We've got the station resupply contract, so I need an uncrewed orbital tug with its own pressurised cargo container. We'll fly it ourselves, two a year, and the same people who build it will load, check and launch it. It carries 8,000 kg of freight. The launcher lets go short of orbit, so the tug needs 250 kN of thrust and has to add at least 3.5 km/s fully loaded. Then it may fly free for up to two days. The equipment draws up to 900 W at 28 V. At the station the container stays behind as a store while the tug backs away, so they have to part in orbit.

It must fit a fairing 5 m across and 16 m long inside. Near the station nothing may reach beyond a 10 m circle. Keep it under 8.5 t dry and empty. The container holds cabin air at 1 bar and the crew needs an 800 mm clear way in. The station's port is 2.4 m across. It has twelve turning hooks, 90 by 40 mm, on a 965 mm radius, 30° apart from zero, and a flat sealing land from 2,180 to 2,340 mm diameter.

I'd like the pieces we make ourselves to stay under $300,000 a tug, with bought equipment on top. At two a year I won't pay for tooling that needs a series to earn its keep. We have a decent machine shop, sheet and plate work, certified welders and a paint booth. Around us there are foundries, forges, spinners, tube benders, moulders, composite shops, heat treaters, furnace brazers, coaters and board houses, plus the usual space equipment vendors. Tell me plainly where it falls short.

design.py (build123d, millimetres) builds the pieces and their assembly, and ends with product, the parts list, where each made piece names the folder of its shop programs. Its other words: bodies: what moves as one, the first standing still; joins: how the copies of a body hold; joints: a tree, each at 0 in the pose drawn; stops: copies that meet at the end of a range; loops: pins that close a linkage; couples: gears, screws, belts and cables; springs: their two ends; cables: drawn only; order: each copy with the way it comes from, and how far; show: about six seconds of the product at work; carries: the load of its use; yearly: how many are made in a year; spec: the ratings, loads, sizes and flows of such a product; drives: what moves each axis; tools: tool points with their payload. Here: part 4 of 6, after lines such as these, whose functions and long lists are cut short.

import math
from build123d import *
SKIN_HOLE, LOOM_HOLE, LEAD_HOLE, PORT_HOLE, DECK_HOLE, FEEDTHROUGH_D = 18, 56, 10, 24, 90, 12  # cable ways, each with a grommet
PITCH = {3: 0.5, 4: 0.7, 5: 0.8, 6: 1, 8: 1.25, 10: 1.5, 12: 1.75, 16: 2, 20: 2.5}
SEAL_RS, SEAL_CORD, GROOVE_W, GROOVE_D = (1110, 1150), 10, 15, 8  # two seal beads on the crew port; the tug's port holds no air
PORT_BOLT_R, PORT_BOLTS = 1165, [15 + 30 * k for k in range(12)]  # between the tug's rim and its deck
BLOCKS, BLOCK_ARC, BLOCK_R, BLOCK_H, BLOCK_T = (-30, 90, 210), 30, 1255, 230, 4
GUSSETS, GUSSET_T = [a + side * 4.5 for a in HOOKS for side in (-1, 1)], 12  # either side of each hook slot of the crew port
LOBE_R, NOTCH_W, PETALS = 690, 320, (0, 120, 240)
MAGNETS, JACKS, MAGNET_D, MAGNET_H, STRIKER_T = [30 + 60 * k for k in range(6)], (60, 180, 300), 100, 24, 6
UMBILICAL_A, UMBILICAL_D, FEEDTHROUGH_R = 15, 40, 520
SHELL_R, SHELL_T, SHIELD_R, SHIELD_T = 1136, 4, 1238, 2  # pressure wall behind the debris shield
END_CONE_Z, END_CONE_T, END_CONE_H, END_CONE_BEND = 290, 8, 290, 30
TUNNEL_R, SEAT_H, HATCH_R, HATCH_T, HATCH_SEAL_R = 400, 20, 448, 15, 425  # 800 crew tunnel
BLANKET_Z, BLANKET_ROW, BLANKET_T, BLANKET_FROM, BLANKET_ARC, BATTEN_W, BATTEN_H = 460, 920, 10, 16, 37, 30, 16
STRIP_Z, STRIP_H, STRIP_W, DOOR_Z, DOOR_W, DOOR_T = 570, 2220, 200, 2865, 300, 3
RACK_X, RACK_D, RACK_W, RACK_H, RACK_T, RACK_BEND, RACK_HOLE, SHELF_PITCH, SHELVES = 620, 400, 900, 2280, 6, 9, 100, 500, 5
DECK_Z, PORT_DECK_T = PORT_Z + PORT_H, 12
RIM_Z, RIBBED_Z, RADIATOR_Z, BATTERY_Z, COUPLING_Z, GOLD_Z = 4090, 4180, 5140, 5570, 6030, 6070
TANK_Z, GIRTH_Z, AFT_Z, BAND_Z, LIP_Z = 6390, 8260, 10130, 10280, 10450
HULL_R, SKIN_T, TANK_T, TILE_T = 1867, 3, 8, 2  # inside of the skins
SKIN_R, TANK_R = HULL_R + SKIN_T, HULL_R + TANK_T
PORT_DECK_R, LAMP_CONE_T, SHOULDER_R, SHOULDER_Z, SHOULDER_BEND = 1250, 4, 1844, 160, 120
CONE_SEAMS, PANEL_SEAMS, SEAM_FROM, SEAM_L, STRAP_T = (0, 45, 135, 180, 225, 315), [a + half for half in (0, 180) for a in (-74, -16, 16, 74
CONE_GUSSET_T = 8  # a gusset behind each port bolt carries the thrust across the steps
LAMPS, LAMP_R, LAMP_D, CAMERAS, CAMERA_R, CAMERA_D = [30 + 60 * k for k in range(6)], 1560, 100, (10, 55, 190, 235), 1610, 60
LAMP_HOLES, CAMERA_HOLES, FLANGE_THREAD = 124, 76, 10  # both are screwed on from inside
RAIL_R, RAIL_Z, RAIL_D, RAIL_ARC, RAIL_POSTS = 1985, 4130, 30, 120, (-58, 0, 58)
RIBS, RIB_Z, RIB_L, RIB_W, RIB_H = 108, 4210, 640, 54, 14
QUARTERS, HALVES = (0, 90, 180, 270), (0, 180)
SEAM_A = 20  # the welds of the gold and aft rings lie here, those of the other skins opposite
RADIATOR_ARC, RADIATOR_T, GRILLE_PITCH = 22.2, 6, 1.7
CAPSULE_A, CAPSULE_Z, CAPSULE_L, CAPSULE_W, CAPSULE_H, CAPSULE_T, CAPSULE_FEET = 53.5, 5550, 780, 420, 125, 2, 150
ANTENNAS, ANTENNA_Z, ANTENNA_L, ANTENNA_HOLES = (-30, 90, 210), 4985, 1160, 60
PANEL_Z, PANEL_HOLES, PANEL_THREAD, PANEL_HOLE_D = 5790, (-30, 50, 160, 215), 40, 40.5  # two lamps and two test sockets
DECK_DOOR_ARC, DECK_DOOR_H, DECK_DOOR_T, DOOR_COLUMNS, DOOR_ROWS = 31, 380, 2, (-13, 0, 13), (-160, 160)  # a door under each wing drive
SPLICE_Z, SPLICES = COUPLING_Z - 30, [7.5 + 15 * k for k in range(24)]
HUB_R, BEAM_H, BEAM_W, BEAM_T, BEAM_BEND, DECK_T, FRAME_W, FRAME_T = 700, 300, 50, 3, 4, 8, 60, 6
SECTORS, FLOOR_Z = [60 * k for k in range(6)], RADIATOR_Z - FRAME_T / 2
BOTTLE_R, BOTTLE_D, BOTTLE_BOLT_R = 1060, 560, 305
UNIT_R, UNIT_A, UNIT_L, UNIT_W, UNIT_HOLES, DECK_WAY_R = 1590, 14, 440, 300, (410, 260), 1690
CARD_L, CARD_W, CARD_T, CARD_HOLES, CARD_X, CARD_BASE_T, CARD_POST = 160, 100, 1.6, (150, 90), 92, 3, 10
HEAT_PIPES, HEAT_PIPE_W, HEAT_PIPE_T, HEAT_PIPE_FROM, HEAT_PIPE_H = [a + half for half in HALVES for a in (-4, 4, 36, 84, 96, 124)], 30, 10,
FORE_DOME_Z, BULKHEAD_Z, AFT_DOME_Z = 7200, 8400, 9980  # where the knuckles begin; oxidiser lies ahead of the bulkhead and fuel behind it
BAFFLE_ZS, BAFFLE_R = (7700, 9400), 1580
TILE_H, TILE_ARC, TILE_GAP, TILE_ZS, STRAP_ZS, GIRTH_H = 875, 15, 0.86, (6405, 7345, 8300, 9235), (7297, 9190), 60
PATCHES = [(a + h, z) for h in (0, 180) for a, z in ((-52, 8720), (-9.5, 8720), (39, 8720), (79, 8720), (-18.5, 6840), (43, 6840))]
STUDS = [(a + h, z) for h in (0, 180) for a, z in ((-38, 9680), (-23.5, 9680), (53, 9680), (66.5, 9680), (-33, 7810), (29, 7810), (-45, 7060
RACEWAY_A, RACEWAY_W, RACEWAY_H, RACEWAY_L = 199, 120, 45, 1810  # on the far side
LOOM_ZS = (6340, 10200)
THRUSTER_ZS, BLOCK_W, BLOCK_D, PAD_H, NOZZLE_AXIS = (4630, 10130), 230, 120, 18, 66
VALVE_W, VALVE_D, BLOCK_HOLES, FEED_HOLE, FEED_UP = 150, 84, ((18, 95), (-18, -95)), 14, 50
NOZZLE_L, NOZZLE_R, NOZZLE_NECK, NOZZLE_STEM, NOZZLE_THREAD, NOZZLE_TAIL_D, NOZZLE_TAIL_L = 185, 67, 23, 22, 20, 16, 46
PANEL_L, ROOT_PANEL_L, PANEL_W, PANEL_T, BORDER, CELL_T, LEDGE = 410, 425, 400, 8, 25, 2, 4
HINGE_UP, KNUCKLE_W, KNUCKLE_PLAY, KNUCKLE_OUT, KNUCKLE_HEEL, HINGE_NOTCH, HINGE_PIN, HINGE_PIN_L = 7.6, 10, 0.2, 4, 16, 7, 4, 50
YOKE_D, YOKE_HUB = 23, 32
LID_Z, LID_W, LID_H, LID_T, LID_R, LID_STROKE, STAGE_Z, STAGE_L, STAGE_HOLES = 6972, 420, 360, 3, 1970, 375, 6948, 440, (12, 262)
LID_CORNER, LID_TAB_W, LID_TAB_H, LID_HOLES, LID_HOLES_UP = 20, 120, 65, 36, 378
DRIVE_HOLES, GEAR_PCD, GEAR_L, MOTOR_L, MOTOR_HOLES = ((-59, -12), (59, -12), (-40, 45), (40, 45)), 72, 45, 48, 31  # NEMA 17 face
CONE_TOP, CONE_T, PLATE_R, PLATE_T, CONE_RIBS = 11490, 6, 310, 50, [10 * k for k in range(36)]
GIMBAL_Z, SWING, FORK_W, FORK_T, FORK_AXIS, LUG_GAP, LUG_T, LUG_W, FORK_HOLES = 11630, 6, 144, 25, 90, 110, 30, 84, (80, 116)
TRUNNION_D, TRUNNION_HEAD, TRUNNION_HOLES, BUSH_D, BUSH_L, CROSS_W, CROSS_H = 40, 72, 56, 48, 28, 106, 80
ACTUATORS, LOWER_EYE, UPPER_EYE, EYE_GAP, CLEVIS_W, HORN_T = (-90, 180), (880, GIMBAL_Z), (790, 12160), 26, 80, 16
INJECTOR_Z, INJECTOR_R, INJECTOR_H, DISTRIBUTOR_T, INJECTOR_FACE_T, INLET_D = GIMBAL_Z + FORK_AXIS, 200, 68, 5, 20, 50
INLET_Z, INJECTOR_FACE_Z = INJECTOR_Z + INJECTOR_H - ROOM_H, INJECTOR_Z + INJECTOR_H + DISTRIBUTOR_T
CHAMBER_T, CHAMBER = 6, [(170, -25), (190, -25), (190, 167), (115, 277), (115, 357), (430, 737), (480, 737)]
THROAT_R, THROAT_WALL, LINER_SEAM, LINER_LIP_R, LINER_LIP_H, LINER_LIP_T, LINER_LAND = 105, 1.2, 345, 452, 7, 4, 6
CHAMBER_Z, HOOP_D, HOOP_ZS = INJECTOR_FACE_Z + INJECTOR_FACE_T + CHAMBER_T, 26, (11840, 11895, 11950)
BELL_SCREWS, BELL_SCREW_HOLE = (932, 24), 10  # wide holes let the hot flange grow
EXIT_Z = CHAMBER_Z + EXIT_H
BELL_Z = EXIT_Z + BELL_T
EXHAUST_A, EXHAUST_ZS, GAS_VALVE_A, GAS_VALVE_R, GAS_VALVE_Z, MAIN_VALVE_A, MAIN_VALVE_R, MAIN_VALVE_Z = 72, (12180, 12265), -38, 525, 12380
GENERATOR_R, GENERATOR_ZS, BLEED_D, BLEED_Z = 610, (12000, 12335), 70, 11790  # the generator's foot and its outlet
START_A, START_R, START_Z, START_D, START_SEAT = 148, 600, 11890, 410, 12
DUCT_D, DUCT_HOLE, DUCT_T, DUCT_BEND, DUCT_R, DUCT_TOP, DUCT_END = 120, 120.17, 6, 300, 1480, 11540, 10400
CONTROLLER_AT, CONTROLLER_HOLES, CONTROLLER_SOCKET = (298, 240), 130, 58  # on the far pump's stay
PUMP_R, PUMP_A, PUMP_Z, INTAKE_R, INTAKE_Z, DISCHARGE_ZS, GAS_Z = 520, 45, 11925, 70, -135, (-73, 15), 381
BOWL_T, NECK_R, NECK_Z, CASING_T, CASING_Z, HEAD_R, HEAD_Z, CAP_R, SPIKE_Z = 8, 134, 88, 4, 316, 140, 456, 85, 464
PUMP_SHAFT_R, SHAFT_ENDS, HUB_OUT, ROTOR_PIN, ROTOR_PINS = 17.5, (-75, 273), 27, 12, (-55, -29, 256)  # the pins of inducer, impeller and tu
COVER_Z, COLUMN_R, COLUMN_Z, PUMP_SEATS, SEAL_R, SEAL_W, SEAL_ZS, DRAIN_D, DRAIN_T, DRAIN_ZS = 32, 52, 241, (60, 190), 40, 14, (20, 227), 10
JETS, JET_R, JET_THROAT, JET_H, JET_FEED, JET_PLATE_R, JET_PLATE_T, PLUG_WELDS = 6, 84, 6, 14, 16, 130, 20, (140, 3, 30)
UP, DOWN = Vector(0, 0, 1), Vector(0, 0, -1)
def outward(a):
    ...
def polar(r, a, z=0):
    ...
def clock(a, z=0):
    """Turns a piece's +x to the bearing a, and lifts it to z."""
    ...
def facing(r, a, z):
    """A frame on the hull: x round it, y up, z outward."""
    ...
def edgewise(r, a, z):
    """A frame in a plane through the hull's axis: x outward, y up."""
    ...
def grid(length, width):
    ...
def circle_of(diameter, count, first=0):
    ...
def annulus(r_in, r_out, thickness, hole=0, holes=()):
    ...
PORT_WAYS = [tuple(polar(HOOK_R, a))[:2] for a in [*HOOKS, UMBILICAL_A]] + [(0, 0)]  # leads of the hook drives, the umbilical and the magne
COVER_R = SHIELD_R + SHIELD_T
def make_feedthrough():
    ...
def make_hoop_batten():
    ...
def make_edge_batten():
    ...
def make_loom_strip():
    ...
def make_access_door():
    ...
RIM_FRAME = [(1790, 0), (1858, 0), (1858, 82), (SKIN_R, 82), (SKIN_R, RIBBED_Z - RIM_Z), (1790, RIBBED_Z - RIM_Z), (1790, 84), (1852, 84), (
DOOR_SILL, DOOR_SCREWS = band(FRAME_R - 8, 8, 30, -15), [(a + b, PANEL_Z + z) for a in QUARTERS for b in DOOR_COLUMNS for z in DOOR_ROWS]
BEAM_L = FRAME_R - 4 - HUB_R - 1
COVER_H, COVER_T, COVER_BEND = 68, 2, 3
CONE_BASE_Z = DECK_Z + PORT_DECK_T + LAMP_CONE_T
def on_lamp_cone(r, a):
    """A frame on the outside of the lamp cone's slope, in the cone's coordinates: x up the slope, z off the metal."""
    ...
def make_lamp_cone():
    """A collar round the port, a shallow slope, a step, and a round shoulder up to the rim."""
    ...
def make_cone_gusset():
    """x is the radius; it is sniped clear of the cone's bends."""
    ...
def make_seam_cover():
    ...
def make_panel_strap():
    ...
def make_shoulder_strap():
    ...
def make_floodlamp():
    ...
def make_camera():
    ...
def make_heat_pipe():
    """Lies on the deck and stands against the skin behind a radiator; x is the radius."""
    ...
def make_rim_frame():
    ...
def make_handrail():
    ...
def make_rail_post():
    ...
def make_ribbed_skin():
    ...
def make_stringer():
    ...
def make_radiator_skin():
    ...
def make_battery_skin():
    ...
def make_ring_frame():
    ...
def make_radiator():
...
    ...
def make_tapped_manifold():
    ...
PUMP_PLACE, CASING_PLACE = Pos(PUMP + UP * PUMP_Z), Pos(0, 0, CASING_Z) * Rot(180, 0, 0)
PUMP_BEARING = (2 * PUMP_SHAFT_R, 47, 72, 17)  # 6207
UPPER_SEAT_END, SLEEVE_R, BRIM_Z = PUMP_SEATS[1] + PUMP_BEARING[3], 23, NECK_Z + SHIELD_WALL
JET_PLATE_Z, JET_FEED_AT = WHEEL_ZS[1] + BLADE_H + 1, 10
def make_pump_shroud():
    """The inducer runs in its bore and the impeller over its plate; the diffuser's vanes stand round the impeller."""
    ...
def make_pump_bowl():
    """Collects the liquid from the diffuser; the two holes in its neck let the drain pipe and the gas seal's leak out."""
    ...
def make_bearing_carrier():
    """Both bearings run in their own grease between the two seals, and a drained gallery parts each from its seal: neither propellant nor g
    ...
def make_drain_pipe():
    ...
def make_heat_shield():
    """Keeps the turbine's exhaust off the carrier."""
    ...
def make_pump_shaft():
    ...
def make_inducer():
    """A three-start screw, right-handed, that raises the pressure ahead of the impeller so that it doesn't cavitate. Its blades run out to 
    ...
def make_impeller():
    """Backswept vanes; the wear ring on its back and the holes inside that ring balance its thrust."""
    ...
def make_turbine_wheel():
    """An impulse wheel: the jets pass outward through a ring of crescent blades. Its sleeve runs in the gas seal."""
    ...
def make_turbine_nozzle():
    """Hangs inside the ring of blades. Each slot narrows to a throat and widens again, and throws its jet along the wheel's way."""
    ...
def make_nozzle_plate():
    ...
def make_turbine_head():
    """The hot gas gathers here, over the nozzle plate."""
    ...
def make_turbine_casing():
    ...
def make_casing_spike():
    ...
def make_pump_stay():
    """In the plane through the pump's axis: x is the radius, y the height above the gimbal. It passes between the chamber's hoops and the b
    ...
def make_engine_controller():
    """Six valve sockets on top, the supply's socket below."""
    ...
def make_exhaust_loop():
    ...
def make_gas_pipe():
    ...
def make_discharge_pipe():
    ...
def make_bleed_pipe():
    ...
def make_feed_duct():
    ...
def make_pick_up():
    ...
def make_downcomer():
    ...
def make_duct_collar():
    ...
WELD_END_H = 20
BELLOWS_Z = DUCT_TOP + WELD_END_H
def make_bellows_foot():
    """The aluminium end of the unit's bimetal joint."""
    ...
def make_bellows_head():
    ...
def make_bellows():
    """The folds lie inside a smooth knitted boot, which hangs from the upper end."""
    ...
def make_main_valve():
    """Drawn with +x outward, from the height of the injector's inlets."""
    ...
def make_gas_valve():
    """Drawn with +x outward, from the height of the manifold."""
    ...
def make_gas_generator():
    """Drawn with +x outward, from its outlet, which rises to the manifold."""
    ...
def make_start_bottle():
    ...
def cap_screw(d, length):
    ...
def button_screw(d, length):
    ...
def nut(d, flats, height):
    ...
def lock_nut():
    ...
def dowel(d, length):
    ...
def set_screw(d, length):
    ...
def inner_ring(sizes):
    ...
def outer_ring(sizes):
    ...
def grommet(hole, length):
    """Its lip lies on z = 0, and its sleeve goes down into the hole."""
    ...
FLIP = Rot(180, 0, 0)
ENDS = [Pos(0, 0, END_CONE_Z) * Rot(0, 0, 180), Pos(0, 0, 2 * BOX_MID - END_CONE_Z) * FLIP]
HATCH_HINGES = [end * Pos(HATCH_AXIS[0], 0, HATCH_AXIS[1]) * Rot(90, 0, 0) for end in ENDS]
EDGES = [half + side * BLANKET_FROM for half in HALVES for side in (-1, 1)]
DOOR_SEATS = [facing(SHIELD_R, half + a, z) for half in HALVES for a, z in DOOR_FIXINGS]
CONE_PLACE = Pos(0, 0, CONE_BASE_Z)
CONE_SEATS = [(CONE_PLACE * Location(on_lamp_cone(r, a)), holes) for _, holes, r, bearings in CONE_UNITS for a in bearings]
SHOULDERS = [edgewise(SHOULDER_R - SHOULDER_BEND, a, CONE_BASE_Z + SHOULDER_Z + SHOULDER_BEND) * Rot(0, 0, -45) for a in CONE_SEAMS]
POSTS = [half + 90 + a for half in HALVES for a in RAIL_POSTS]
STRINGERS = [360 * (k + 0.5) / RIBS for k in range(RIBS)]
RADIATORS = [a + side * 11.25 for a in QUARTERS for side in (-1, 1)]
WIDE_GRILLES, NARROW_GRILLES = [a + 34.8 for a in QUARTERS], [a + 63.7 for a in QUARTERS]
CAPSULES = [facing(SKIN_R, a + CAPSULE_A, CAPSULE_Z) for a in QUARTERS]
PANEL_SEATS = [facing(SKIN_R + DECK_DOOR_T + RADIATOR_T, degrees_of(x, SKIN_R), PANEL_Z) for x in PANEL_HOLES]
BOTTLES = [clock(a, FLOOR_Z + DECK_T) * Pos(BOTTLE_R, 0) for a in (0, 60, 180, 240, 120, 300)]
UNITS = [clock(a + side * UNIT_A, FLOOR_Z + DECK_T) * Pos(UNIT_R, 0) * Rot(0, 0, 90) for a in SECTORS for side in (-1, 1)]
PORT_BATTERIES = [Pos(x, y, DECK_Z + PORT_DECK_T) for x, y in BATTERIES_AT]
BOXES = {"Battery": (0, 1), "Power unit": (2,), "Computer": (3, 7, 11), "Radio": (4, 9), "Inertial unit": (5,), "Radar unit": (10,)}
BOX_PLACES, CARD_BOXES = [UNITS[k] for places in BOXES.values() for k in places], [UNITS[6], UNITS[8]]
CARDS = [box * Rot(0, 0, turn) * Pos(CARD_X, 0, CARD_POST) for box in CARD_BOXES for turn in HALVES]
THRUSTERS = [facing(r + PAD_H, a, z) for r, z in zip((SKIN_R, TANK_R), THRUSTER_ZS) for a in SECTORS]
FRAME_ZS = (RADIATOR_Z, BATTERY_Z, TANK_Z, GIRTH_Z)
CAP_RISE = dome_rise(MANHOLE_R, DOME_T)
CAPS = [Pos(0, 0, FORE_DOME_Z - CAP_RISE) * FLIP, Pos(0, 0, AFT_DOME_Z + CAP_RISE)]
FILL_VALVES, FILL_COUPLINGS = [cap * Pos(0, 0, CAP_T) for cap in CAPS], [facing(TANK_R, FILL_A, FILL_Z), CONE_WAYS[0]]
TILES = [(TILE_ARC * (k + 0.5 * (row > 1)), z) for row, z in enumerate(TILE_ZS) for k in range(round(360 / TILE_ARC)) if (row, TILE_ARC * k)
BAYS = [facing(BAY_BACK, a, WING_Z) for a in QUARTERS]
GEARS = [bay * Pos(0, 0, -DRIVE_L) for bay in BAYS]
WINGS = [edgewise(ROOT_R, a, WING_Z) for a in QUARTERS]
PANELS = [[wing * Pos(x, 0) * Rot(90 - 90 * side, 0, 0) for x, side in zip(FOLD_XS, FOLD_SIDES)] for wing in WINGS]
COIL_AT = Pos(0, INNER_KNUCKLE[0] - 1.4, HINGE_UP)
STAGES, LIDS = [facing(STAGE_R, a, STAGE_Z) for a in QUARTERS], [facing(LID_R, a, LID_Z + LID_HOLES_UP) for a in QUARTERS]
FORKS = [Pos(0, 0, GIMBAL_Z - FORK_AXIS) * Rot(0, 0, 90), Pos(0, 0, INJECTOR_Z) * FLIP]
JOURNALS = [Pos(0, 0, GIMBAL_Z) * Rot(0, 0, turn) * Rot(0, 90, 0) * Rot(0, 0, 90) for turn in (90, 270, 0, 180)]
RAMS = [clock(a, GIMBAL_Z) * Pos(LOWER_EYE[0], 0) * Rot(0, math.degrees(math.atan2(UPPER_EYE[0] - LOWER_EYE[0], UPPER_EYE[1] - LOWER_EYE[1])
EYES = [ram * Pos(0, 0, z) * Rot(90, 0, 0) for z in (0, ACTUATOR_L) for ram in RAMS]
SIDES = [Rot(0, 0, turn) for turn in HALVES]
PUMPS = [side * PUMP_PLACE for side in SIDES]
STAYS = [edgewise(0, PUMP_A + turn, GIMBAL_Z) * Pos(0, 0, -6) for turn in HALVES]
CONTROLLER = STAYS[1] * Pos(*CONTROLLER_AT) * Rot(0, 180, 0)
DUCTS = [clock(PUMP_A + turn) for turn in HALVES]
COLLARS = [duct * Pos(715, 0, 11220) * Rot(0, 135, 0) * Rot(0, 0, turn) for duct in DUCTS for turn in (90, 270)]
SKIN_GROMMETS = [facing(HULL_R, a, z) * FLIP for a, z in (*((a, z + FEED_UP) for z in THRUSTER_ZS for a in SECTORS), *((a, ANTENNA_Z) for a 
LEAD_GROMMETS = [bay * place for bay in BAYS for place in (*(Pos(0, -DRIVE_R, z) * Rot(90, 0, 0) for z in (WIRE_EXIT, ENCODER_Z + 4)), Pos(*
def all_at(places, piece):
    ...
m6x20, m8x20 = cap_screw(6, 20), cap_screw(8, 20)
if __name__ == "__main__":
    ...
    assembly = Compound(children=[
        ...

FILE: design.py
        *all_at([clock(a + 90, BLANKET_Z + row * BLANKET_ROW) for a in HALVES for row in range(4)], make_hoop_batten()),  # Hoop batten
        *all_at([clock(a, BLANKET_Z - BATTEN_W / 2) * Pos(COVER_R, 0) for a in EDGES], make_edge_batten()),  # Edge batten
        *all_at([clock(a, STRIP_Z) for a in HALVES], make_loom_strip()),  # Loom strip
        *all_at([clock(a, DOOR_Z) for a in HALVES], make_access_door()),  # Access door
        *all_at([seat * Pos(0, 0, SHIELD_T + DOOR_T) for seat in DOOR_SEATS], button_screw(5, 10)),  # Access screw
        # equipment section
        CONE_PLACE * make_lamp_cone(),  # Lamp cone-1
        *all_at([edgewise(0, a, CONE_BASE_Z) * Pos(0, 0, -CONE_GUSSET_T / 2) for a in PORT_BOLTS], make_cone_gusset()),  # Cone gusset
        *all_at([CONE_PLACE * Location(on_lamp_cone(SEAM_FROM, a)) * Rot(0, 90, 0) for a in CONE_SEAMS], make_seam_cover()),  # Seam cover
        *all_at([CONE_PLACE * Location(on_lamp_cone(SEAM_FROM, a)) * Rot(0, 90, 0) for a in PANEL_SEAMS], make_panel_strap()),  # Panel strap
        *all_at(SHOULDERS, make_shoulder_strap()),  # Shoulder strap
        *all_at([seat for seat, _ in CONE_SEATS[:len(LAMPS)]], make_floodlamp()),  # Floodlamp
        *all_at([seat for seat, _ in CONE_SEATS[len(LAMPS):]], make_camera()),  # Camera
        *all_at([seat * Pos(x, y, -LAMP_CONE_T) * FLIP for seat, holes in CONE_SEATS for x, y in circle_of(holes, 2)], cap_screw(5, 12)),  # Cone screw
        *all_at([clock(a + 90, RIM_Z) for a in HALVES], make_rim_frame()),  # Rim frame
        *all_at([facing(RIM_FRAME[1][0], a, RAIL_Z) for a in POSTS], make_rail_post()),  # Rail post
        *all_at([clock(a + 90, RAIL_Z) for a in HALVES], make_handrail()),  # Handrail
        clock(SEAM_A, RIBBED_Z) * make_ribbed_skin(),  # Ribbed skin-1
        *all_at([clock(a, RIB_Z) * Pos(SKIN_R - 0.1, 0) for a in STRINGERS], make_stringer()),  # Stringer
        clock(SEAM_A, RADIATOR_Z) * make_radiator_skin(),  # Radiator skin-1
        clock(SEAM_A, BATTERY_Z) * make_battery_skin(),  # Battery skin-1
        *all_at([clock(a, z) for z in FRAME_ZS for a in HALVES], make_ring_frame()),  # Ring frame
        *all_at([clock(a, RADIATOR_Z + 3) for a in RADIATORS], make_radiator()),  # Radiator
        *all_at([clock(a, RADIATOR_Z + 3) for a in WIDE_GRILLES], make_wide_grille()),  # Wide grille
        *all_at([clock(a, RADIATOR_Z + 3) for a in NARROW_GRILLES], make_narrow_grille()),  # Narrow grille
        *all_at([clock(a, FLOOR_Z + DECK_T) for a in HEAT_PIPES], make_heat_pipe()),  # Heat pipe
        *all_at([clock(a, PANEL_Z + z) for a in QUARTERS for z in DOOR_ROWS], make_door_sill()),  # Door sill
        clock(0, PANEL_Z) * make_battery_door(),  # Battery door-1
        *all_at([clock(a, PANEL_Z) for a in QUARTERS[1:]], make_deck_door()),  # Deck door
        *all_at([facing(SKIN_R + DECK_DOOR_T, a, z) for a, z in DOOR_SCREWS], button_screw(5, 12)),  # Door screw
        clock(0, PANEL_Z) * make_status_panel(),  # Status panel-1
        *all_at(PANEL_SEATS[:2], make_status_lamp()),  # Status lamp
        *all_at(PANEL_SEATS[2:], make_test_socket()),  # Test socket
        *all_at([seat * Pos(0, 0, -RADIATOR_T - DECK_DOOR_T - 0.17) * FLIP for seat in PANEL_SEATS], make_ring_nut()),  # Ring nut
        *all_at(CAPSULES, make_capsule()),  # Capsule
        *all_at(CAPSULES, make_capsule_tank()),  # Capsule tank
        *all_at([facing(SKIN_R, a, ANTENNA_Z) for a in ANTENNAS], make_antenna()),  # Antenna
        *all_at([place * Pos(0, side * y, -SKIN_T - 0.01) * FLIP for place, y in (*((c, CAPSULE_FEET) for c in CAPSULES), *((facing(SKIN_R, a, ANTENNA_Z), ANTENNA_HOLES) for a in ANTENNAS)) for side in (-1, 1)], button_screw(6, 16)),  # Skin screw
        Pos(0, 0, FLOOR_Z - BEAM_H) * make_hub(),  # Hub-1
        *all_at([edgewise(HUB_R + BEAM_L / 2, a + 30, FLOOR_Z - BEAM_H + BEAM_T) * Rot(0, 0, 90) * Pos(0, 0, (BEAM_T - BEAM_W) / 2) for a in SECTORS], make_radial_beam()),  # Radial beam
        *all_at([clock(a, FLOOR_Z) for a in SECTORS], make_deck_sector()),  # Deck sector
        *all_at(BOTTLES[:4], make_bottle()),  # Helium bottle
        *all_at(BOTTLES[4:], make_bottle()),  # Thruster tank
        *all_at([place * Pos(x, y, 10) for place in BOTTLES for x, y in circle_of(2 * BOTTLE_BOLT_R, 3, 60)], m8x20),  # Bottle screw
        *all_at([UNITS[k] for k in BOXES["Battery"]] + PORT_BATTERIES, unit_box(260)),  # Battery
        *all_at([place * Pos(x, y, CARD_BASE_T) for place in PORT_BATTERIES for x, y in grid(*UNIT_HOLES)], cap_screw(6, 12)),  # Battery screw
        *all_at([UNITS[k] for k in BOXES["Power unit"]], unit_box(240)),  # Power unit
        *all_at([UNITS[k] for k in BOXES["Computer"]], unit_box(180)),  # Computer
        *all_at([UNITS[k] for k in BOXES["Radio"]], unit_box(110)),  # Radio
        *all_at([UNITS[k] for k in BOXES["Inertial unit"]], unit_box(150)),  # Inertial unit
        *all_at([UNITS[k] for k in BOXES["Radar unit"]], unit_box(130)),  # Radar unit
        *all_at(CARD_BOXES, make_card_tray()),  # Card tray
        *all_at([box * Pos(x, y) for box in CARD_BOXES for x, y in card_posts()], annulus(1.5, 2.1, CARD_POST)),  # Card post
        *all_at(CARDS[:2], make_wing_card()),  # Wing card
        *all_at(CARDS[2:], make_valve_card()),  # Valve card
        *all_at([box * Pos(x, y, CARD_POST + CARD_T) for box in CARD_BOXES for x, y in card_posts()], button_screw(3, 8)),  # Card screw
        *all_at([box * Pos(0, 0, CARD_BASE_T + COVER_H) * Rot(0, 0, 90) * FLIP for box in CARD_BOXES], make_card_cover()),  # Card cover
        *all_at([box * Pos(x, y, CARD_BASE_T + 2 * (k >= len(BOX_PLACES))) for k, box in enumerate(BOX_PLACES + CARD_BOXES) for x, y in grid(*UNIT_HOLES)], cap_screw(6, 12)),  # Box screw
        *all_at([clock(a + 90, COUPLING_Z) for a in HALVES], make_coupling_ring()),  # Coupling ring
        *all_at([facing(SKIN_R, a, SPLICE_Z) for a in SPLICES], button_screw(8, 16)),  # Splice screw
        # attitude thrusters
        *all_at([place * Pos(0, 0, -PAD_H) for place in THRUSTERS], make_thruster_pad()),  # Thruster pad
        *all_at(THRUSTERS, make_thruster_block()),  # Thruster block
        *all_at([place * Pos(0, 0, 0.05) for place in THRUSTERS], make_thruster_valves()),  # Thruster valves
        *all_at([place * port for place in THRUSTERS for port in NOZZLE_PLACES], make_nozzle()),  # Nozzle
        *all_at([place * Pos(x, y, BLOCK_D - 14) for place in THRUSTERS for x, y in BLOCK_HOLES], cap_screw(8, 120)),  # Thruster screw
        # tank
        clock(SEAM_A + 180, GOLD_Z) * make_gold_ring(),  # Gold ring-1
        *all_at([clock(a, TANK_Z) for a in QUARTERS], make_fore_barrel()),  # Fore barrel
        *all_at([clock(a + 60, GIRTH_Z) for a in QUARTERS], make_aft_barrel()),  # Aft barrel
        Pos(0, 0, FORE_DOME_Z) * make_fore_dome(),  # Fore dome-1
        clock(PUMP_A, BULKHEAD_Z) * FLIP * make_bulkhead(),  # Bulkhead-1
        clock(PUMP_A, AFT_DOME_Z) * FLIP * make_aft_dome(),  # Aft dome-1
        Pos(0, 0, BULKHEAD_Z + CAP_RISE) * make_dome_cap(),  # Dome cap-1
        *all_at(CAPS, make_valve_cap()),  # Valve cap
        *all_at(FILL_VALVES, make_fill_valve()),  # Fill valve
        *all_at(FILL_COUPLINGS, make_fill_coupling()),  # Fill coupling
        *all_at([clock(a + turn, z) for turn, z in zip((0, 60), BAFFLE_ZS) for a in QUARTERS], make_baffle()),  # Baffle
        clock(SEAM_A + 180, AFT_Z) * make_aft_ring(),  # Aft ring-1
        clock(SEAM_A + 180, BAND_Z) * make_aft_band(),  # Aft band-1
        *all_at([clock(a + 105, LIP_Z) for a in HALVES], make_aft_lip()),  # Aft lip
        *all_at([clock(a, z) for a, z in TILES], make_tile()),  # Tile
        clock(90, TILE_ZS[1]) * make_tile(),  # Service tile-1
        *all_at([clock(a, WING_TILE_Z) for a in QUARTERS], make_wing_tile()),  # Wing tile
        *all_at([clock(a, TILE_ZS[0]) for a in QUARTERS], make_sill_tile()),  # Sill tile
        *all_at([clock(a + turn, z) for turn, z in zip((0, 60), STRAP_ZS) for a in QUARTERS], make_seam_strap()),  # Seam strap
        *all_at([clock(a, GIRTH_Z) for a in HALVES], make_girth_band()),  # Girth band
        *all_at([clock(a, z - 50) for a, z in PATCHES], make_large_patch()),  # Large patch
        *all_at([clock(a, z - 22) for a, z in STUDS], make_small_patch()),  # Small patch

        *all_at([facing(math.sqrt(TILE_R ** 2 - (RACEWAY_W / 2) ** 2) + RACEWAY_H + 0.02, RACEWAY_A, z + RACEWAY_L / 2) * Rot(0, 180, 0) for z in TILE_ZS[::2]], make_raceway()),  # Raceway
        # wings
        *all_at(BAYS, make_wing_bay()),  # Wing bay
        *all_at(BAYS, make_drive_housing()),  # Drive housing
        *all_at([bay * Pos(x, y, -10) * FLIP for bay in BAYS for x, y in DRIVE_HOLES], m6x20),  # Drive screw
        *all_at(BAYS, make_wing_shaft()),  # Wing shaft
        *all_at([bay * Pos(0, 0, z) for bay in BAYS for z in (FRONT_SEAT, REAR_SEAT)], inner_ring(WING_BEARING)),  # Wing inner ring
        *all_at([bay * Pos(0, 0, z) for bay in BAYS for z in (FRONT_SEAT, REAR_SEAT)], outer_ring(WING_BEARING)),  # Wing outer ring
        *all_at([bay * Pos(0, 0, REAR_SEAT - 12) for bay in BAYS], lock_nut()),  # Lock nut
        *all_at([bay * Pos(0, 0, SLIP_Z) for bay in BAYS], make_slip_rotor()),  # Slip rotor
        *all_at([bay * Pos(0, 0, SLIP_Z) for bay in BAYS], make_slip_stator()),  # Slip stator
        *all_at([bay * Pos(0, 0, ENCODER_Z) for bay in BAYS], make_encoder_ring()),  # Encoder ring
        *all_at([bay * Pos(0, 0, ENCODER_Z) for bay in BAYS], make_encoder_head()),  # Encoder head
        *all_at(GEARS, make_reducer_case()),  # Reducer case
        *all_at(GEARS, make_flexspline()),  # Flexspline
        *all_at(GEARS, make_wave_generator()),  # Wave generator
        *all_at([gear * Pos(x, y, -GEAR_L) * FLIP for gear in GEARS for x, y in circle_of(GEAR_PCD, 4, 45)], cap_screw(4, 55)),  # Reducer screw
        *all_at([gear * Pos(0, 0, -GEAR_L) for gear in GEARS], make_wing_motor()),  # Wing motor
        *all_at([gear * Pos(0, 0, -GEAR_L) for gear in GEARS], make_wing_rotor()),  # Wing rotor
        *all_at([gear * Pos(x, y, -GEAR_L - MOTOR_L) * FLIP for gear in GEARS for x, y in grid(MOTOR_HOLES, MOTOR_HOLES)], cap_screw(3, 55)),  # Motor screw
        *all_at(WINGS, make_yoke()),  # Yoke
        *all_at([wing * Pos(-YOKE_D / 2, 0, -YOKE_HUB / 2) * FLIP for wing in WINGS], set_screw(5, 10)),  # Yoke screw
        *all_at([row[0] for row in PANELS], make_root_frame()),  # Root frame
        *all_at([place for row in PANELS for place in row[1:5]], make_panel_frame()),  # Panel frame
        *all_at([row[5] for row in PANELS], make_tip_frame()),  # Tip frame
        *all_at([place * Pos((PANEL_L if k else ROOT_PANEL_L) - PANEL_L / 2, 0) for row in PANELS for k, place in enumerate(row)], make_cell_laminate()),  # Cell laminate
        *all_at([place * Pos(0, hand * PANEL_W / 2, HINGE_UP) * Rot(90 * hand, 0, 0) for row in PANELS for place in row for hand in (1, -1)], dowel(HINGE_PIN, HINGE_PIN_L)),  # Hinge pin
        *all_at([place * COIL_AT for row in PANELS for place in row], make_fold_spring()),  # Fold spring
        *all_at([place * Pos(0, -PANEL_W / 2) * Rot(-90, 0, 0) for row in PANELS for place in row], make_latch_bolt()),  # Latch bolt
        *all_at([facing(TANK_R, a, STAGE_Z + STAGE_HOLES[1]) for a in QUARTERS], make_stage_post()),  # Stage post
        *all_at(STAGES, make_lid_stage()),  # Lid stage
        *all_at([stage * Pos(0, y, 8) for stage in STAGES for y in STAGE_HOLES], m6x20),  # Stage screw
        *all_at([lid * Pos(0, 0, STAGE_R - LID_R) for lid in LIDS], make_lid_carriage()),  # Lid carriage
        *all_at([facing(LID_R, a, LID_Z) for a in QUARTERS], make_lid()),  # Lid
        *all_at([lid * Pos(x, 0, LID_T) for lid in LIDS for x in (-LID_HOLES / 2, LID_HOLES / 2)], button_screw(5, 10)),  # Lid screw
        # thrust structure and gimbal
        THRUST_CONE_PLACE * make_thrust_cone(),  # Thrust cone-1
        Pos(0, 0, CONE_FRAME_Z) * make_cone_frame(),  # Cone frame-1
        *all_at([clock(a) * Pos(1030, 0, CONE_LINE - 1030) * Rot(0, -45, 0) for a in CONE_RIBS], make_cone_rib()),  # Cone rib
        Pos(0, 0, CONE_TOP) * make_thrust_plate(),  # Thrust plate-1
        *all_at([clock(a, GIMBAL_Z) * Pos(LOWER_EYE[0], 0) for a in ACTUATORS], make_clevis()),  # Clevis
        *all_at([clock(a) * Location(strut_frame(-1)) for a in ACTUATORS], make_left_strut()),  # Left strut
        *all_at([clock(a) * Location(strut_frame(1)) for a in ACTUATORS], make_right_strut()),  # Right strut
        *all_at([clock(a) * Location(strut_frame(0)) for a in ACTUATORS], make_lower_strut()),  # Lower strut
        *all_at([duct * Pos(DUCT[0]) for duct in DUCTS], make_feed_duct()),  # Feed duct
        *all_at(COLLARS, make_duct_collar()),  # Duct collar
        DUCTS[1] * Pos(DUCT_R, 0, DOWNCOMER_Z) * make_downcomer(),  # Downcomer-1
        *all_at([duct * Pos(DUCT_R, 0, z) for duct, z in zip(DUCTS, (DUCT_END, DOWNCOMER_Z))], make_pick_up()),  # Pick-up
        *all_at(FORKS, make_gimbal_fork()),  # Gimbal fork
        *all_at([fork * Pos(x, y, FORK_T) for fork in FORKS for x, y in grid(*FORK_HOLES)], cap_screw(16, 45)),  # Fork screw
        Pos(0, 0, GIMBAL_Z) * make_gimbal_cross(),  # Gimbal cross-1
        *all_at([journal * Pos(0, 0, CROSS_W / 2) for journal in JOURNALS], make_gimbal_bush()),  # Gimbal bush
        *all_at([journal * Pos(0, 0, LUG_GAP / 2 + LUG_T) for journal in JOURNALS], make_trunnion()),  # Trunnion
        *all_at([journal * Pos(x, y, LUG_GAP / 2 + LUG_T + 8) for journal in JOURNALS for x, y in circle_of(TRUNNION_HOLES, 2)], m6x20),  # Trunnion screw
        *all_at(RAMS, make_actuator_case()),  # Actuator case
        *all_at(RAMS, make_actuator_rod()),  # Actuator rod
        *all_at(EYES, make_eye_ball()),  # Eye ball
        *all_at([eye * Pos(0, 0, CLEVIS_W / 2) for eye in EYES[:2]], cap_screw(12, 100)),  # Clevis bolt
        *all_at([eye * Pos(0, 0, EYE_GAP / 2 + HORN_T) for eye in EYES[2:]], cap_screw(12, 80)),  # Horn bolt
        *all_at([eye * FLIP * Pos(0, 0, CLEVIS_W / 2 if k < 2 else EYE_GAP / 2 + HORN_T) for k, eye in enumerate(EYES)], nut(12, 18, 10.8)),  # Eye nut
        *all_at([pump * Pos(0, 0, DUCT_TOP - PUMP_Z) for pump in PUMPS], make_bellows_foot()),  # Bellows foot
        *all_at([pump * Pos(0, 0, BELLOWS_Z - PUMP_Z) for pump in PUMPS], make_bellows()),  # Bellows
        *all_at([pump * Pos(0, 0, INTAKE_Z - WELD_END_H) for pump in PUMPS], make_bellows_head()),  # Bellows head
        # engine
        clock(MAIN_VALVE_A, INJECTOR_Z) * make_injector(),  # Injector-1
        clock(MAIN_VALVE_A, INJECTOR_Z + INJECTOR_H) * make_distributor(),  # Distributor-1
        clock(MAIN_VALVE_A, INJECTOR_FACE_Z) * make_injector_face(),  # Injector face-1
        Pos(0, 0, CHAMBER_Z) * make_chamber(),  # Chamber-1
        Pos(0, 0, CHAMBER_Z) * make_chamber_liner(),  # Chamber liner-1
        Pos(0, 0, CHAMBER_Z) * make_nozzle_liner(),  # Nozzle liner-1
        *all_at([Pos(0, 0, z) for z in HOOP_ZS], make_chamber_hoop()),  # Chamber hoop
        Pos(0, 0, BELL_Z) * make_bell(),  # Bell-1
        Pos(0, 0, EXIT_Z) * make_bell_flange(),  # Bell flange-1
        Pos(0, 0, EXIT_Z + LINER_LIP_H) * make_bell_gasket(),  # Bell gasket-1
        *all_at([Pos(x, y, EXIT_Z - CHAMBER_T) * FLIP for x, y in circle_of(*BELL_SCREWS)], cap_screw(8, 20)),  # Bell screw
        *all_at([clock(a, MANIFOLD_Z) * Rot(turn, 0, 0) for a, turn in zip(MANIFOLD_AS, (0, 0, 180))], make_tapped_manifold()),  # Tapped manifold
        clock(MANIFOLD_AS[3], MANIFOLD_Z) * make_plain_manifold(),  # Plain manifold-1
        *all_at([edgewise(0, a, GIMBAL_Z) * Pos(0, 0, z) for a in ACTUATORS for z in (EYE_GAP / 2, -EYE_GAP / 2 - HORN_T)], make_horn()),  # Horn
        *all_at(STAYS, make_pump_stay()),  # Pump stay
        CONTROLLER * make_engine_controller(),  # Engine controller-1
        *all_at([CONTROLLER * Pos(x, y, 4) for x, y in circle_of(CONTROLLER_HOLES, 2, 90)], cap_screw(6, 16)),  # Controller screw
        *all_at(PUMPS, make_pump_bowl()),  # Pump bowl
        *all_at(PUMPS, make_pump_shroud()),  # Pump shroud
        *all_at(PUMPS, make_bearing_carrier()),  # Bearing carrier
        *all_at([pump * Pos(0, SEAL_R, DRAIN_ZS[0]) * Rot(-90, 0, 0) for pump in PUMPS], make_drain_pipe()),  # Drain pipe
        *all_at([pump * Pos(0, 0, COLUMN_Z) * FLIP for pump in PUMPS], make_heat_shield()),  # Heat shield
        *all_at([pump * Pos(0, 0, SEAL_ZS[0]) for pump in PUMPS], annulus(PUMP_SHAFT_R + 0.02, SEAL_R + 0.02, SEAL_W)),  # Pump seal
        *all_at([pump * Pos(0, 0, SEAL_ZS[1]) for pump in PUMPS], annulus(SLEEVE_R + 0.02, SEAL_R + 0.02, SEAL_W)),  # Gas seal
        *all_at([pump * Pos(0, 0, z) for pump in PUMPS for z in PUMP_SEATS], inner_ring(PUMP_BEARING)),  # Pump inner ring
        *all_at([pump * Pos(0, 0, z) for pump in PUMPS for z in PUMP_SEATS], outer_ring(PUMP_BEARING)),  # Pump outer ring
        *all_at(PUMPS, make_pump_shaft()),  # Pump shaft
        *all_at(PUMPS, make_inducer()),  # Inducer
        *all_at(PUMPS, make_impeller()),  # Impeller
        *all_at(PUMPS, make_turbine_wheel()),  # Turbine wheel
        *all_at([pump * Pos(-25, 0, z) * Rot(0, 90, 0) for pump in PUMPS for z in ROTOR_PINS], dowel(ROTOR_PIN, 50)),  # Rotor pin
        *all_at([pump * Pos(0, 0, JET_PLATE_Z - JET_PLATE_T) for pump in PUMPS], make_turbine_nozzle()),  # Turbine nozzle
        *all_at([pump * Pos(0, 0, JET_PLATE_Z) for pump in PUMPS], make_nozzle_plate()),  # Nozzle plate
        *all_at(PUMPS, make_turbine_head()),  # Turbine head
        *all_at([pump * CASING_PLACE for pump in PUMPS], make_turbine_casing()),  # Turbine casing
        *all_at([pump * Pos(0, 0, SPIKE_Z) for pump in PUMPS], make_casing_spike()),  # Casing spike
        *all_at([side * Pos(EXHAUST[0]) for side in SIDES], make_exhaust_loop()),  # Exhaust loop
        *all_at([side * Pos(GAS_PIPE[0]) for side in SIDES], make_gas_pipe()),  # Gas pipe
        *all_at([side * Pos(DISCHARGE[0]) for side in SIDES], make_discharge_pipe()),  # Discharge pipe
        *all_at([clock(GAS_VALVE_A + turn, MANIFOLD_Z) * Pos(GAS_VALVE_R, 0) for turn in HALVES], make_gas_valve()),  # Gas valve
        *all_at([clock(MAIN_VALVE_A + turn, INLET_Z) * Pos(MAIN_VALVE_R, 0) for turn in HALVES], make_main_valve()),  # Main valve
        clock(MAIN_VALVE_A, GENERATOR_ZS[1]) * Pos(GENERATOR_R, 0) * make_gas_generator(),  # Gas generator-1
        Pos(BLEED[0]) * make_bleed_pipe(),  # Bleed pipe-1
        clock(START_A, START_Z) * Pos(START_R, 0) * make_start_bottle(),  # Start bottle-1
        # cable ways
        *all_at([*SKIN_GROMMETS, CONE_WAYS[1]], grommet(SKIN_HOLE, SKIN_T - 0.2)),  # Skin grommet
        *all_at([facing(TANK_R, RACEWAY_A, z) for z in LOOM_ZS], grommet(LOOM_HOLE, TANK_T)),  # Loom grommet
        *all_at(LEAD_GROMMETS, grommet(LEAD_HOLE, 6)),  # Lead grommet
        *all_at([Pos(x, y, DECK_Z + PORT_DECK_T) for x, y in PORT_WAYS], grommet(PORT_HOLE, PORT_DECK_T)),  # Port grommet
        *all_at([Pos(polar(DECK_WAY_R, a, FLOOR_Z + DECK_T)) for a in SECTORS], grommet(DECK_HOLE, DECK_T)),  # Deck grommet
        *all_at([end * Pos(0, FEEDTHROUGH_R) for end in ENDS], make_feedthrough()),  # Feedthrough
    ])


# ---------------------------------------------------------------- the product

SHEET, PLATE, SECTION, TUBE, STAINLESS, STEEL = "aluminium 5052-H32", "aluminium 6061-T6", "aluminium 6063-T6", "aluminium 6061-T4", "stainless steel 304", "alloy steel 42CrMo4"
WHITE, LIGHT, GREY, DARK, ENGINE, BELL_GREY, MIRROR = "#e4e5e8 paint", "#c2c3c5 paint", "#8d8e90 paint", "#4a4a4c paint", "#77787b paint", "#4e4f52 paint", "#4d6475 paint"
MADE = [  # every cut edge is dressed by hand, 0.2 to 0.5, before welding and coating
    (SECTION, GREY, ["Port rim", "Tug rim", "Handle block", "Panel strap", "Shoulder strap"]),
    (SECTION, DARK, ["Docking collar", "Rim frame", "Handrail", "Cone rib"]),
    (SECTION, LIGHT, ["End ring", "Stringer", "Aft lip", "Coupling ring", "Thruster pad", "Seam cover"]),
    (SECTION, WHITE, ["Hoop batten", "Edge batten", "Girth band"]),
    (SECTION, "aluminium", ["Shell frame", "Rack side", "Rack shelf", "Hatch seat", "Ring frame", "Downcomer", "Door sill", "Cone frame"]),
    (SHEET, GREY, ["Block end", "Guide petal", "Status panel", "Large patch", "Raceway"]),
    (SHEET, DARK, ["Port well", "End cone", "Loom strip", "Radiator skin", "Battery skin", "Battery door", "Deck door", "Aft ring", "Aft band", "Thrust cone"]),
    (SHEET, "#626366 paint", ["Wide grille", "Narrow grille"]),
    (SHEET, LIGHT, ["Debris shield", "Door shield", "Access door", "Lamp cone", "Ribbed skin", "Small patch", "Handle", "Duct collar"]),
    (SHEET, "#a4a6a8 paint", ["Fore barrel", "Aft barrel", "Lid"]),
    (SHEET, WHITE, ["Radiator", "Capsule"]),
    (SHEET, MIRROR, ["Tile", "Wing tile", "Sill tile", "Seam strap"]),
    (SHEET, "#d9a93c paint", ["Gold ring"]),
    (SHEET, "#9a5a26 paint", ["Aft dome"]),
    (SHEET, "aluminium", ["Shell course", "Hub", "Radial beam", "Card tray", "Card cover", "Fore dome", "Bulkhead", "Dome cap", "Valve cap", "Baffle", "Cone gusset"]),
    (TUBE, "aluminium", ["Pick-up"]),
    (PLATE, GREY, ["Free face", "Passive face", "Active face", "Port gusset", "Hatch", "Thrust plate", "Clevis", "Left strut", "Right strut", "Lower strut"]),
    (PLATE, DARK, ["Rail post"]),
    (PLATE, LIGHT, ["Wing bay", "Yoke", "Root frame", "Panel frame", "Tip frame"]),
    (PLATE, WHITE, ["Thruster block"]),
    (PLATE, "aluminium", ["Capture ring", "Port deck", "Hatch arm", "Hatch lug", "Latch post", "Latch ramp", "Deck sector", "Drive housing", "Stage post"]),
    (TUBE, ENGINE, ["Feed duct"]),
    ("molybdenum", "#4e4f52 silicide", ["Bell", "Bell flange"]),
    ("nickel alloy 200", "#d8d4c8 zirconia", ["Chamber liner", "Nozzle liner"]),
    (STAINLESS, BELL_GREY, ["Nozzle"]),
    (STAINLESS, ENGINE, ["Injector", "Distributor", "Injector face", "Chamber", "Chamber hoop", "Tapped manifold", "Plain manifold", "Horn", "Pump stay", "Pump bowl", "Pump shroud",
                         "Turbine casing", "Turbine head", "Casing spike", "Exhaust loop", "Gas pipe", "Discharge pipe", "Bleed pipe"]),
    (STAINLESS, "stainless steel", ["Bearing carrier", "Drain pipe", "Heat shield", "Inducer", "Impeller", "Turbine wheel", "Turbine nozzle", "Nozzle plate", "Latch spindle", "Latch dog"]),
    ("stainless steel 420", "stainless steel", ["Pump shaft"]),
    (STEEL, "nickel", ["Wing shaft"]),
    (STEEL, "blackened steel", ["Gimbal fork", "Gimbal cross", "Trunnion", "Hook"]),
    ("mild steel S235", "nickel", ["Striker"]),
    ("phosphor bronze", "bronze", ["Gimbal bush"]),
    ("spring steel", "steel", ["Fold spring"]),
    ("foam", "#dfe0e3 plastic", ["Blanket"]),
    ("FR4", "green", ["Wing card", "Valve card"]),
]
STANDARD = {  # every screw but the bell's, and every nut and nozzle, goes in with thread-locking compound
    "Port bolt": "ISO4762 M12x25", "Hook drive screw": "ISO4762 M8x25", "Magnet screw": "ISO4762 M10x35", "Rod screw": "ISO4762 M16x45", "Jack screw": "ISO4762 M10x30",
    "Hatch pin": "ISO2338 12x30", "Latch pin": "ISO2338 6x40", "Latch seal": "ORING 16x2.5", "Door screw": "ISO7380 M5x12", "Air unit screw": "ISO4762 M4x10", "Skin screw": "ISO7380 M6x16", "Bottle screw": "ISO4762 M8x20",
    "Card post": "STANDOFF M3x10", "Card screw": "ISO7380 M3x8", "Box screw": "ISO4762 M6x12", "Battery screw": "ISO4762 M6x12", "Splice screw": "ISO7380 M8x16", "Thruster screw": "ISO4762 M8x120", "Drive screw": "ISO4762 M6x20",
    "Flange screw": "ISO4762 M4x12", "Striker screw": "ISO10642 M8x16", "Door nut": "CLINCH M5", "Access screw": "ISO7380 M5x10", "Cone screw": "ISO4762 M5x12",
    "Wing inner ring": "BEARING 6005", "Wing outer ring": "BEARING 6005", "Reducer screw": "ISO4762 M4x55", "Motor screw": "ISO4762 M3x55", "Yoke screw": "ISO4026 M5x10", "Hinge pin": "ISO2338 4x50",
    "Stage screw": "ISO4762 M6x20", "Lid screw": "ISO7380 M5x10", "Fork screw": "ISO4762 M16x45", "Trunnion screw": "ISO4762 M6x20", "Clevis bolt": "ISO4762 M12x100", "Horn bolt": "ISO4762 M12x80",
    "Eye nut": "ISO7040 M12", "Controller screw": "ISO4762 M6x16",
}


def tapped(d, points, z0, z1, pitch=None, male=False):
    return [{"male": male, "d": d, "pitch": pitch or PITCH.get(d, 0.8), "from": [x, y, z0], "to": [x, y, z1]} for x, y in points]


def unit(name, material, finish, **grams):
    return {piece.replace("_", " "): {"bought": name, "material": material, "finish": finish, "grams": g} for piece, g in grams.items()}


BELLOWS = "edge-welded bellows DN 110 in a knitted boot, with a stainless and an aluminium weld end, stroke 160"
PIECES = {
    **{name: {"folder": name.lower().replace(" ", "_").replace("-", "_"), "material": material, "finish": finish} for material, finish, names in MADE for name in names},
    "Service tile": {"folder": "tile", "material": SHEET, "finish": LIGHT},
    **{name: {"bought": standard} for name, standard in STANDARD.items()},
    **{name: {"bought": f"{kind} seal ring {2 * r - SEAL_CORD} x {SEAL_CORD}, 0.4 N/mm", "material": "silicone", "finish": "#b5532a rubber"}
       for name, kind, r in (("Inner seal", "docking", SEAL_RS[0]), ("Outer seal", "docking", SEAL_RS[1]), ("Hatch seal", "hatch", HATCH_SEAL_R))},
    **{name: {"bought": f"cable grommet {hole} x {hole - 4}", "material": "silicone", "finish": "black rubber"}
       for name, hole in (("Skin grommet", SKIN_HOLE), ("Loom grommet", LOOM_HOLE), ("Lead grommet", LEAD_HOLE), ("Port grommet", PORT_HOLE), ("Deck grommet", DECK_HOLE))},
    **unit("hermetic feed-through M12x1.5 with sealing face, potted round its cable", "stainless steel", "steel", Feedthrough=25),
    **unit("equalising valve DN 20, with flange seal and a knob on either side", "aluminium", "aluminium", Hatch_vent=220),
    **unit("hardened dowel pin ISO 8734 8 x 40", "steel", "steel", Hook_pin=16),
    **unit("hardened stainless dowel pin ISO 8734 12 x 50", "stainless steel", "steel", Rotor_pin=44),
    **unit("spring latch bolt 4.5 x 10, bevelled nose 3, 1 N", "stainless steel", "steel", Latch_bolt=1),
    **unit("spring-loaded shaft seal 35 x 80 x 14, 10 bar, 25 m/s", "PTFE", "white plastic", Pump_seal=130),
    **unit("carbon ring gas seal 46 x 80 x 14, 10 bar, 600 C", "graphite", "black plastic", Gas_seal=150),
    **unit("sealed hybrid ball bearing 6207, 35 x 72 x 17, PFPE grease, 13000 rpm", "stainless steel", "steel", Pump_inner_ring=100, Pump_outer_ring=170),
    **unit("graphite foil gasket 872 x 905 x 1.2, squeezed to 1", "graphite", "black plastic", Bell_gasket=50),
    "Bell screw": {"bought": "ISO4762 M8x20", "material": "nickel alloy 625"},  # wire-locked, with no compound
    **unit("self-sealing fill coupling DN 25 with cap", "aluminium", "aluminium", Fill_coupling=300),
    **unit("rotary actuator 28 V 60 W with worm gear, brake and limit switches, 120 N m", "aluminium", "black anodised", Hook_drive=2600, Hook_spindle=450),
    **unit("ball screw linear actuator 28 V 600 W with brake and stroke sensor, 20 kN, stroke 160", "steel", "steel", Capture_jack=15000, Capture_rod=4200),
    **unit("electro-permanent holding magnet 100 x 24, 28 V pulse, 2.5 kN", "steel", "nickel", Capture_magnet=1400),
    **unit("umbilical connector with spring contacts, 120 V 10 A and data", "aluminium", DARK, Umbilical=110),
    **unit("cabin air unit 28 V 40 W with fan, smoke detector and air sensor", "aluminium", LIGHT, Air_unit=6000),
    **unit("LED floodlamp 28 V 20 W", "aluminium", "white plastic", Floodlamp=900),
    **unit("rendezvous and star camera 28 V 6 W", "aluminium", GREY, Camera=600),
    **unit("panel lamp 28 V 0.5 W, green", "PC", "#35e04a plastic", Status_lamp=60),
    **unit("round test socket, 19 pins", "aluminium", DARK, Test_socket=90),
    **unit("ring nut M40x1.5", "aluminium", "aluminium", Ring_nut=11),
    **unit("ammonia heat pipe 30 x 10 x 780, bent, 120 W", "aluminium", "aluminium", Heat_pipe=380),
    **unit("diaphragm accumulator 3 l, 25 bar", "titanium", "steel", Capsule_tank=2200),
    **unit("S-band dipole antenna", "aluminium", GREY, Antenna=2400),
    **unit("overwrapped helium bottle 80 l, 310 bar", "titanium", "black plastic", Helium_bottle=34000),
    **unit("diaphragm propellant tank 90 l, 25 bar", "titanium", "steel", Thruster_tank=12000),
    **unit("lithium-ion battery 28 V 80 Ah with protection and thermistors", "aluminium", "black anodised", Battery=28000),
    **unit("power conditioning and distribution unit 28 V 150 A with fuses, abort relay and 120 V converter", "aluminium", "black anodised", Power_unit=22000),
    **unit("flight computer 28 V 35 W", "aluminium", "black anodised", Computer=12000),
    **unit("S-band transponder 28 V 30 W", "aluminium", "black anodised", Radio=7000),
    **unit("inertial unit with satellite receiver 28 V 30 W", "aluminium", "black anodised", Inertial_unit=11000),
    **unit("tracking radar electronics 28 V 50 W", "aluminium", "black anodised", Radar_unit=10000),
    **unit("five-way thruster valve module 28 V 30 W with catalyst beds, nozzle seals and bus driver, shut without power", "stainless steel", "steel", Thruster_valves=4500),
    **unit("fill, drain and relief valve with helium regulator and pressure transducer", "aluminium", "aluminium", Fill_valve=1500),
    **unit("lock nut M24x1.5", "steel", "steel", Lock_nut=55),
    **unit("through-bore slip ring 20 x 60, 4 ways, 10 A", "aluminium", "black plastic", Slip_rotor=50, Slip_stator=120),
    **unit("absolute ring encoder 20 x 60, 5 V, 17 bit", "aluminium", "black plastic", Encoder_ring=25, Encoder_head=25),
    **unit("strain wave reducer size 17, 100:1, 24 N m", "steel", "steel", Reducer_case=620, Flexspline=150, Wave_generator=110),
    **unit("stepper motor NEMA 17, 28 V drive, 1.2 A, 0.45 N m", "steel", "black anodised", Wing_motor=290, Wing_rotor=90),
    **unit("triple-junction gallium arsenide solar cell laminate 367 x 357, 28%, 5.5 V 45 W", "glass", "#3f5a6e plastic", Cell_laminate=420),
    **unit("lead screw linear stage with stepper 28 V drive, 1 A, 100 N, stroke 380", "aluminium", "aluminium", Lid_stage=1500, Lid_carriage=120),
    **unit("ball screw actuator 28 V 600 W with brake, resolver, drive electronics and rod ends, 6 kN, stroke 195", "steel", GREY, Actuator_case=4800, Actuator_rod=1150, Eye_ball=80),
    **unit(BELLOWS, "stainless steel", ENGINE, Bellows=1300, Bellows_head=900),
    **unit(BELLOWS, "aluminium", ENGINE, Bellows_foot=230),
    **unit("hot gas throttle valve 28 V 30 W, shut without power", "stainless steel", ENGINE, Gas_valve=11000),
    **unit("main propellant valve 28 V 40 W, shut without power", "stainless steel", ENGINE, Main_valve=9000),
    **unit("gas generator 3 kg/s, 40 bar, with its propellant valves 28 V 30 W, shut without power", "stainless steel", ENGINE, Gas_generator=16000),
    **unit("engine controller 28 V 10 A, RS-485, six fused valve drivers of 2 A each", "aluminium", GREY, Engine_controller=650),

    **unit("start bottle 32 l, 200 bar, with its valve 28 V 20 W", "stainless steel", GREY, Start_bottle=30000),
}
PIECES["Bellows"]["flexible"] = PIECES["Fold spring"]["flexible"] = True
PIECES["Capture magnet"]["threads"] = tapped(10, [(0, 0)], MAGNET_H, MAGNET_H - 18)
PIECES["Capture rod"]["threads"] = tapped(16, [(0, 0)], 0, 32)
PIECES["Feedthrough"]["threads"] = tapped(FEEDTHROUGH_D, [(0, 0)], 0, -END_CONE_T, 1.5, True)
PIECES["Floodlamp"]["threads"] = tapped(5, circle_of(LAMP_HOLES, 2), 0, FLANGE_THREAD)
PIECES["Camera"]["threads"] = tapped(5, circle_of(CAMERA_HOLES, 2), 0, FLANGE_THREAD)
PIECES["Status lamp"]["threads"] = PIECES["Test socket"]["threads"] = tapped(PANEL_THREAD, [(0, 0)], 0, -45, 1.5, True)
PIECES["Ring nut"]["threads"] = tapped(PANEL_THREAD, [(0, 0)], 0, 6, 1.5)
PIECES["Capsule tank"]["threads"] = tapped(6, [(0, -CAPSULE_FEET), (0, CAPSULE_FEET)], 0, 16)
PIECES["Antenna"]["threads"] = tapped(6, [(0, -ANTENNA_HOLES), (0, ANTENNA_HOLES)], 0, 16)
PIECES["Reducer case"]["threads"] = tapped(3, grid(MOTOR_HOLES, MOTOR_HOLES), -GEAR_L, 8 - GEAR_L)
PIECES["Lid carriage"]["threads"] = tapped(5, circle_of(LID_HOLES, 2), LID_R - STAGE_R, LID_R - STAGE_R - 10)
PIECES["Lock nut"]["threads"] = tapped(24, [(0, 0)], 0, 12, 1.5)
PIECES["Wing shaft"]["threads"] = tapped(24, [(0, 0)], NUT_END, REAR_SEAT - 2, 1.5, True)
PIECES["Nozzle"]["threads"] = tapped(NOZZLE_THREAD, [(0, 0)], -NOZZLE_STEM, -5, 1.5, True)
PIECES["Thruster block"]["threads"] = [{"male": False, "d": NOZZLE_THREAD, "pitch": 1.5, "from": list(port.position), "to": list((port * Pos(0, 0, -36)).position)} for port in NOZZLE_PLACES]


def each(name, count, batch=0):
    """The copies of a piece that belong to one batch of so many."""
    return [f"{name}-{batch * count + k + 1}" for k in range(count)]


def one(name, index):
    return f"{name}-{index + 1}"


def nearest(a, bearings):
    return min(range(len(bearings)), key=lambda k: abs((a - bearings[k] + 180) % 360 - 180))


def under(name, bearings, batch=0):
    """Finds the segment of a ring that lies at a bearing."""
    return lambda a: each(name, len(bearings), batch)[nearest(a, bearings)]


def way_of(place, x=0, y=0, z=1):
    return (place * Pos(x, y, z)).position - place.position


def spot(place, x=0, y=0, z=0):
    return (place * Pos(x, y, z)).position


JOINS = []


def fit(these, way=None, travel=60, how=None, *onto):
    """One step of assembly, and the join of each copy to all that are named after it."""
    these = [these] if isinstance(these, str) else these
    JOINS.extend([copy, other, how] for copy in these for other in onto)
    return {"put": these, **({"from": way, "travel": travel} if way else {})}


def led_in(these, *path):
    """A step whose way in has several legs, given from the place outward."""
    return {"put": these, "path": path}


def unite(these, those, how):
    JOINS.extend([copy, other, how] for copy, other in zip(these, those))


def built(name, steps, way=None, travel=60):
    return [{"group": name, "steps": steps}, fit("@" + name, way, travel)]


def laid_on(these, bearings, how, base, travel=60):
    """Pieces that lie on a round wall go on a quarter of it at a time."""
    unite(these, [base(a) if callable(base) else base for a in bearings], how)
    batches = [[copy for copy, a in zip(these, bearings) if nearest(a, QUARTERS) == k] for k in range(4)]
    return [fit(batch, outward(a), travel) for a, batch in zip(QUARTERS, batches) if batch]


def radially(these, bearings, travel=60, how=None, base=None):
    return [fit(copy, outward(a), travel, how, *([base(a) if callable(base) else base] if how else [])) for copy, a in zip(these, bearings)]


def halves(name, batch, way, travel, *onto):
    """Two half rings, welded to each other and to what is named."""
    first, second = each(name, 2, batch)
    return [fit(first, way, travel, "weld", *onto), fit(second, way or outward(180), travel, "weld", first, *onto)]


def grommets(first, count, skin):
    return [fit(one("Skin grommet", k), way_of(SKIN_GROMMETS[k]), 8, "press", skin) for k in range(first, first + count)]


def port_steps(n, face, rim, *gussets):
    rims, blocks = each(rim, 2), each("Handle block", 3, n)
    unite(rims[:1], rims[1:], "weld")
    return [fit(face), fit(one("Port well", n), UP, 60, "weld", face), *gussets, *radially(rims, HALVES, 1300, "weld", face), *radially(blocks, BLOCKS, 80, "weld", under(rim, HALVES)),
            *(fit(end, outward(a + side * 45), 100, "weld", blocks[k]) for k, a in enumerate(BLOCKS) for end, side in zip(each("Block end", 2, 3 * n + k), (-1, 1))),
            *radially(each("Handle", 3, n), BLOCKS, 100, "weld", under("Handle block", BLOCKS, n)), fit(one("Umbilical", 2 * n), UP, 260), fit(each("Flange screw", 4, 2 * n), UP, 260)]


def free_port_steps():
    gussets = each("Port gusset", len(GUSSETS))
    unite(gussets, map(under("Port rim", HALVES), GUSSETS), "weld")
    return [*port_steps(0, "Free face-1", "Port rim", fit(gussets, UP, 240, "weld", "Free face-1")), fit(["Inner seal-1", "Outer seal-1"], DOWN, 30, "glue", *each("Port rim", 2)),
            *(fit(one("Guide petal", k), -outward(a), 60, "weld", "Port well-1") for k, a in enumerate(PETALS))]


def bulkhead_steps(n):
    inward, along, cone, hatch = way_of(ENDS[n]), way_of(HATCH_HINGES[n]), one("End cone", n), one("Hatch", n)
    pins, lugs, grips, dogs, dog_pins = each("Hatch pin", 2, n), each("Hatch lug", 2, n), each("Handle", 2, 3 + n), each("Latch dog", 2, n), each("Latch pin", 2, n)
    leaf = [fit(hatch), fit([*each("Hatch arm", 2, n), grips[0], one("Latch ramp", n)], inward, 100, "weld", hatch), fit(grips[1], -inward, 100, "weld", hatch),
            fit(one("Hatch vent", n), inward, 100), fit(each("Flange screw", 4, 3 + n), inward, 100)]
    latch = [fit(one("Latch spindle", n)), fit(one("Latch seal", n), inward, 50), fit(dogs[0], -inward, 30), fit(dog_pins[0], along, 50, "press", dogs[0])]
    return [fit(cone), fit(one("Hatch seat", n), inward, 400, "weld", cone), fit([*lugs, one("Latch post", n)], inward, 400, "weld", cone),
            fit(one("Hatch seal", n), inward, 400, "glue", one("Hatch seat", n)), fit(one("Feedthrough", n), inward, 400), *built(f"hatch {n + 1}", leaf, inward, 400),
            fit(pins[0], -along, 40, "press", lugs[0]), fit(pins[1], along, 40, "press", lugs[1]),
            *built(f"latch {n + 1}", latch, -inward, 100), fit(dogs[1], inward, 400), fit(dog_pins[1], along, 50, "press", dogs[1])]


def rack_steps(k):
    sides, a = each("Rack side", 2, k), QUARTERS[k]
    shelves = each("Rack shelf", SHELVES, k)
    unite(sides * 3, sorted(each("Shell course", 3) * 2), "weld")
    air = [fit("Air unit-1", UP, 300), fit(each("Air unit screw", 2), UP, 300)] if k == 0 else []
    across, name = way_of(edgewise(0, a, 0)), f"rack {k + 1}"
    steps = [fit(sides[0]), fit(shelves, across, 50, "weld", *sides), fit(sides[1], across, 50), *air]
    return [{"group": name, "steps": steps}, led_in(["@" + name], outward(a) * -80, UP * 2600)]
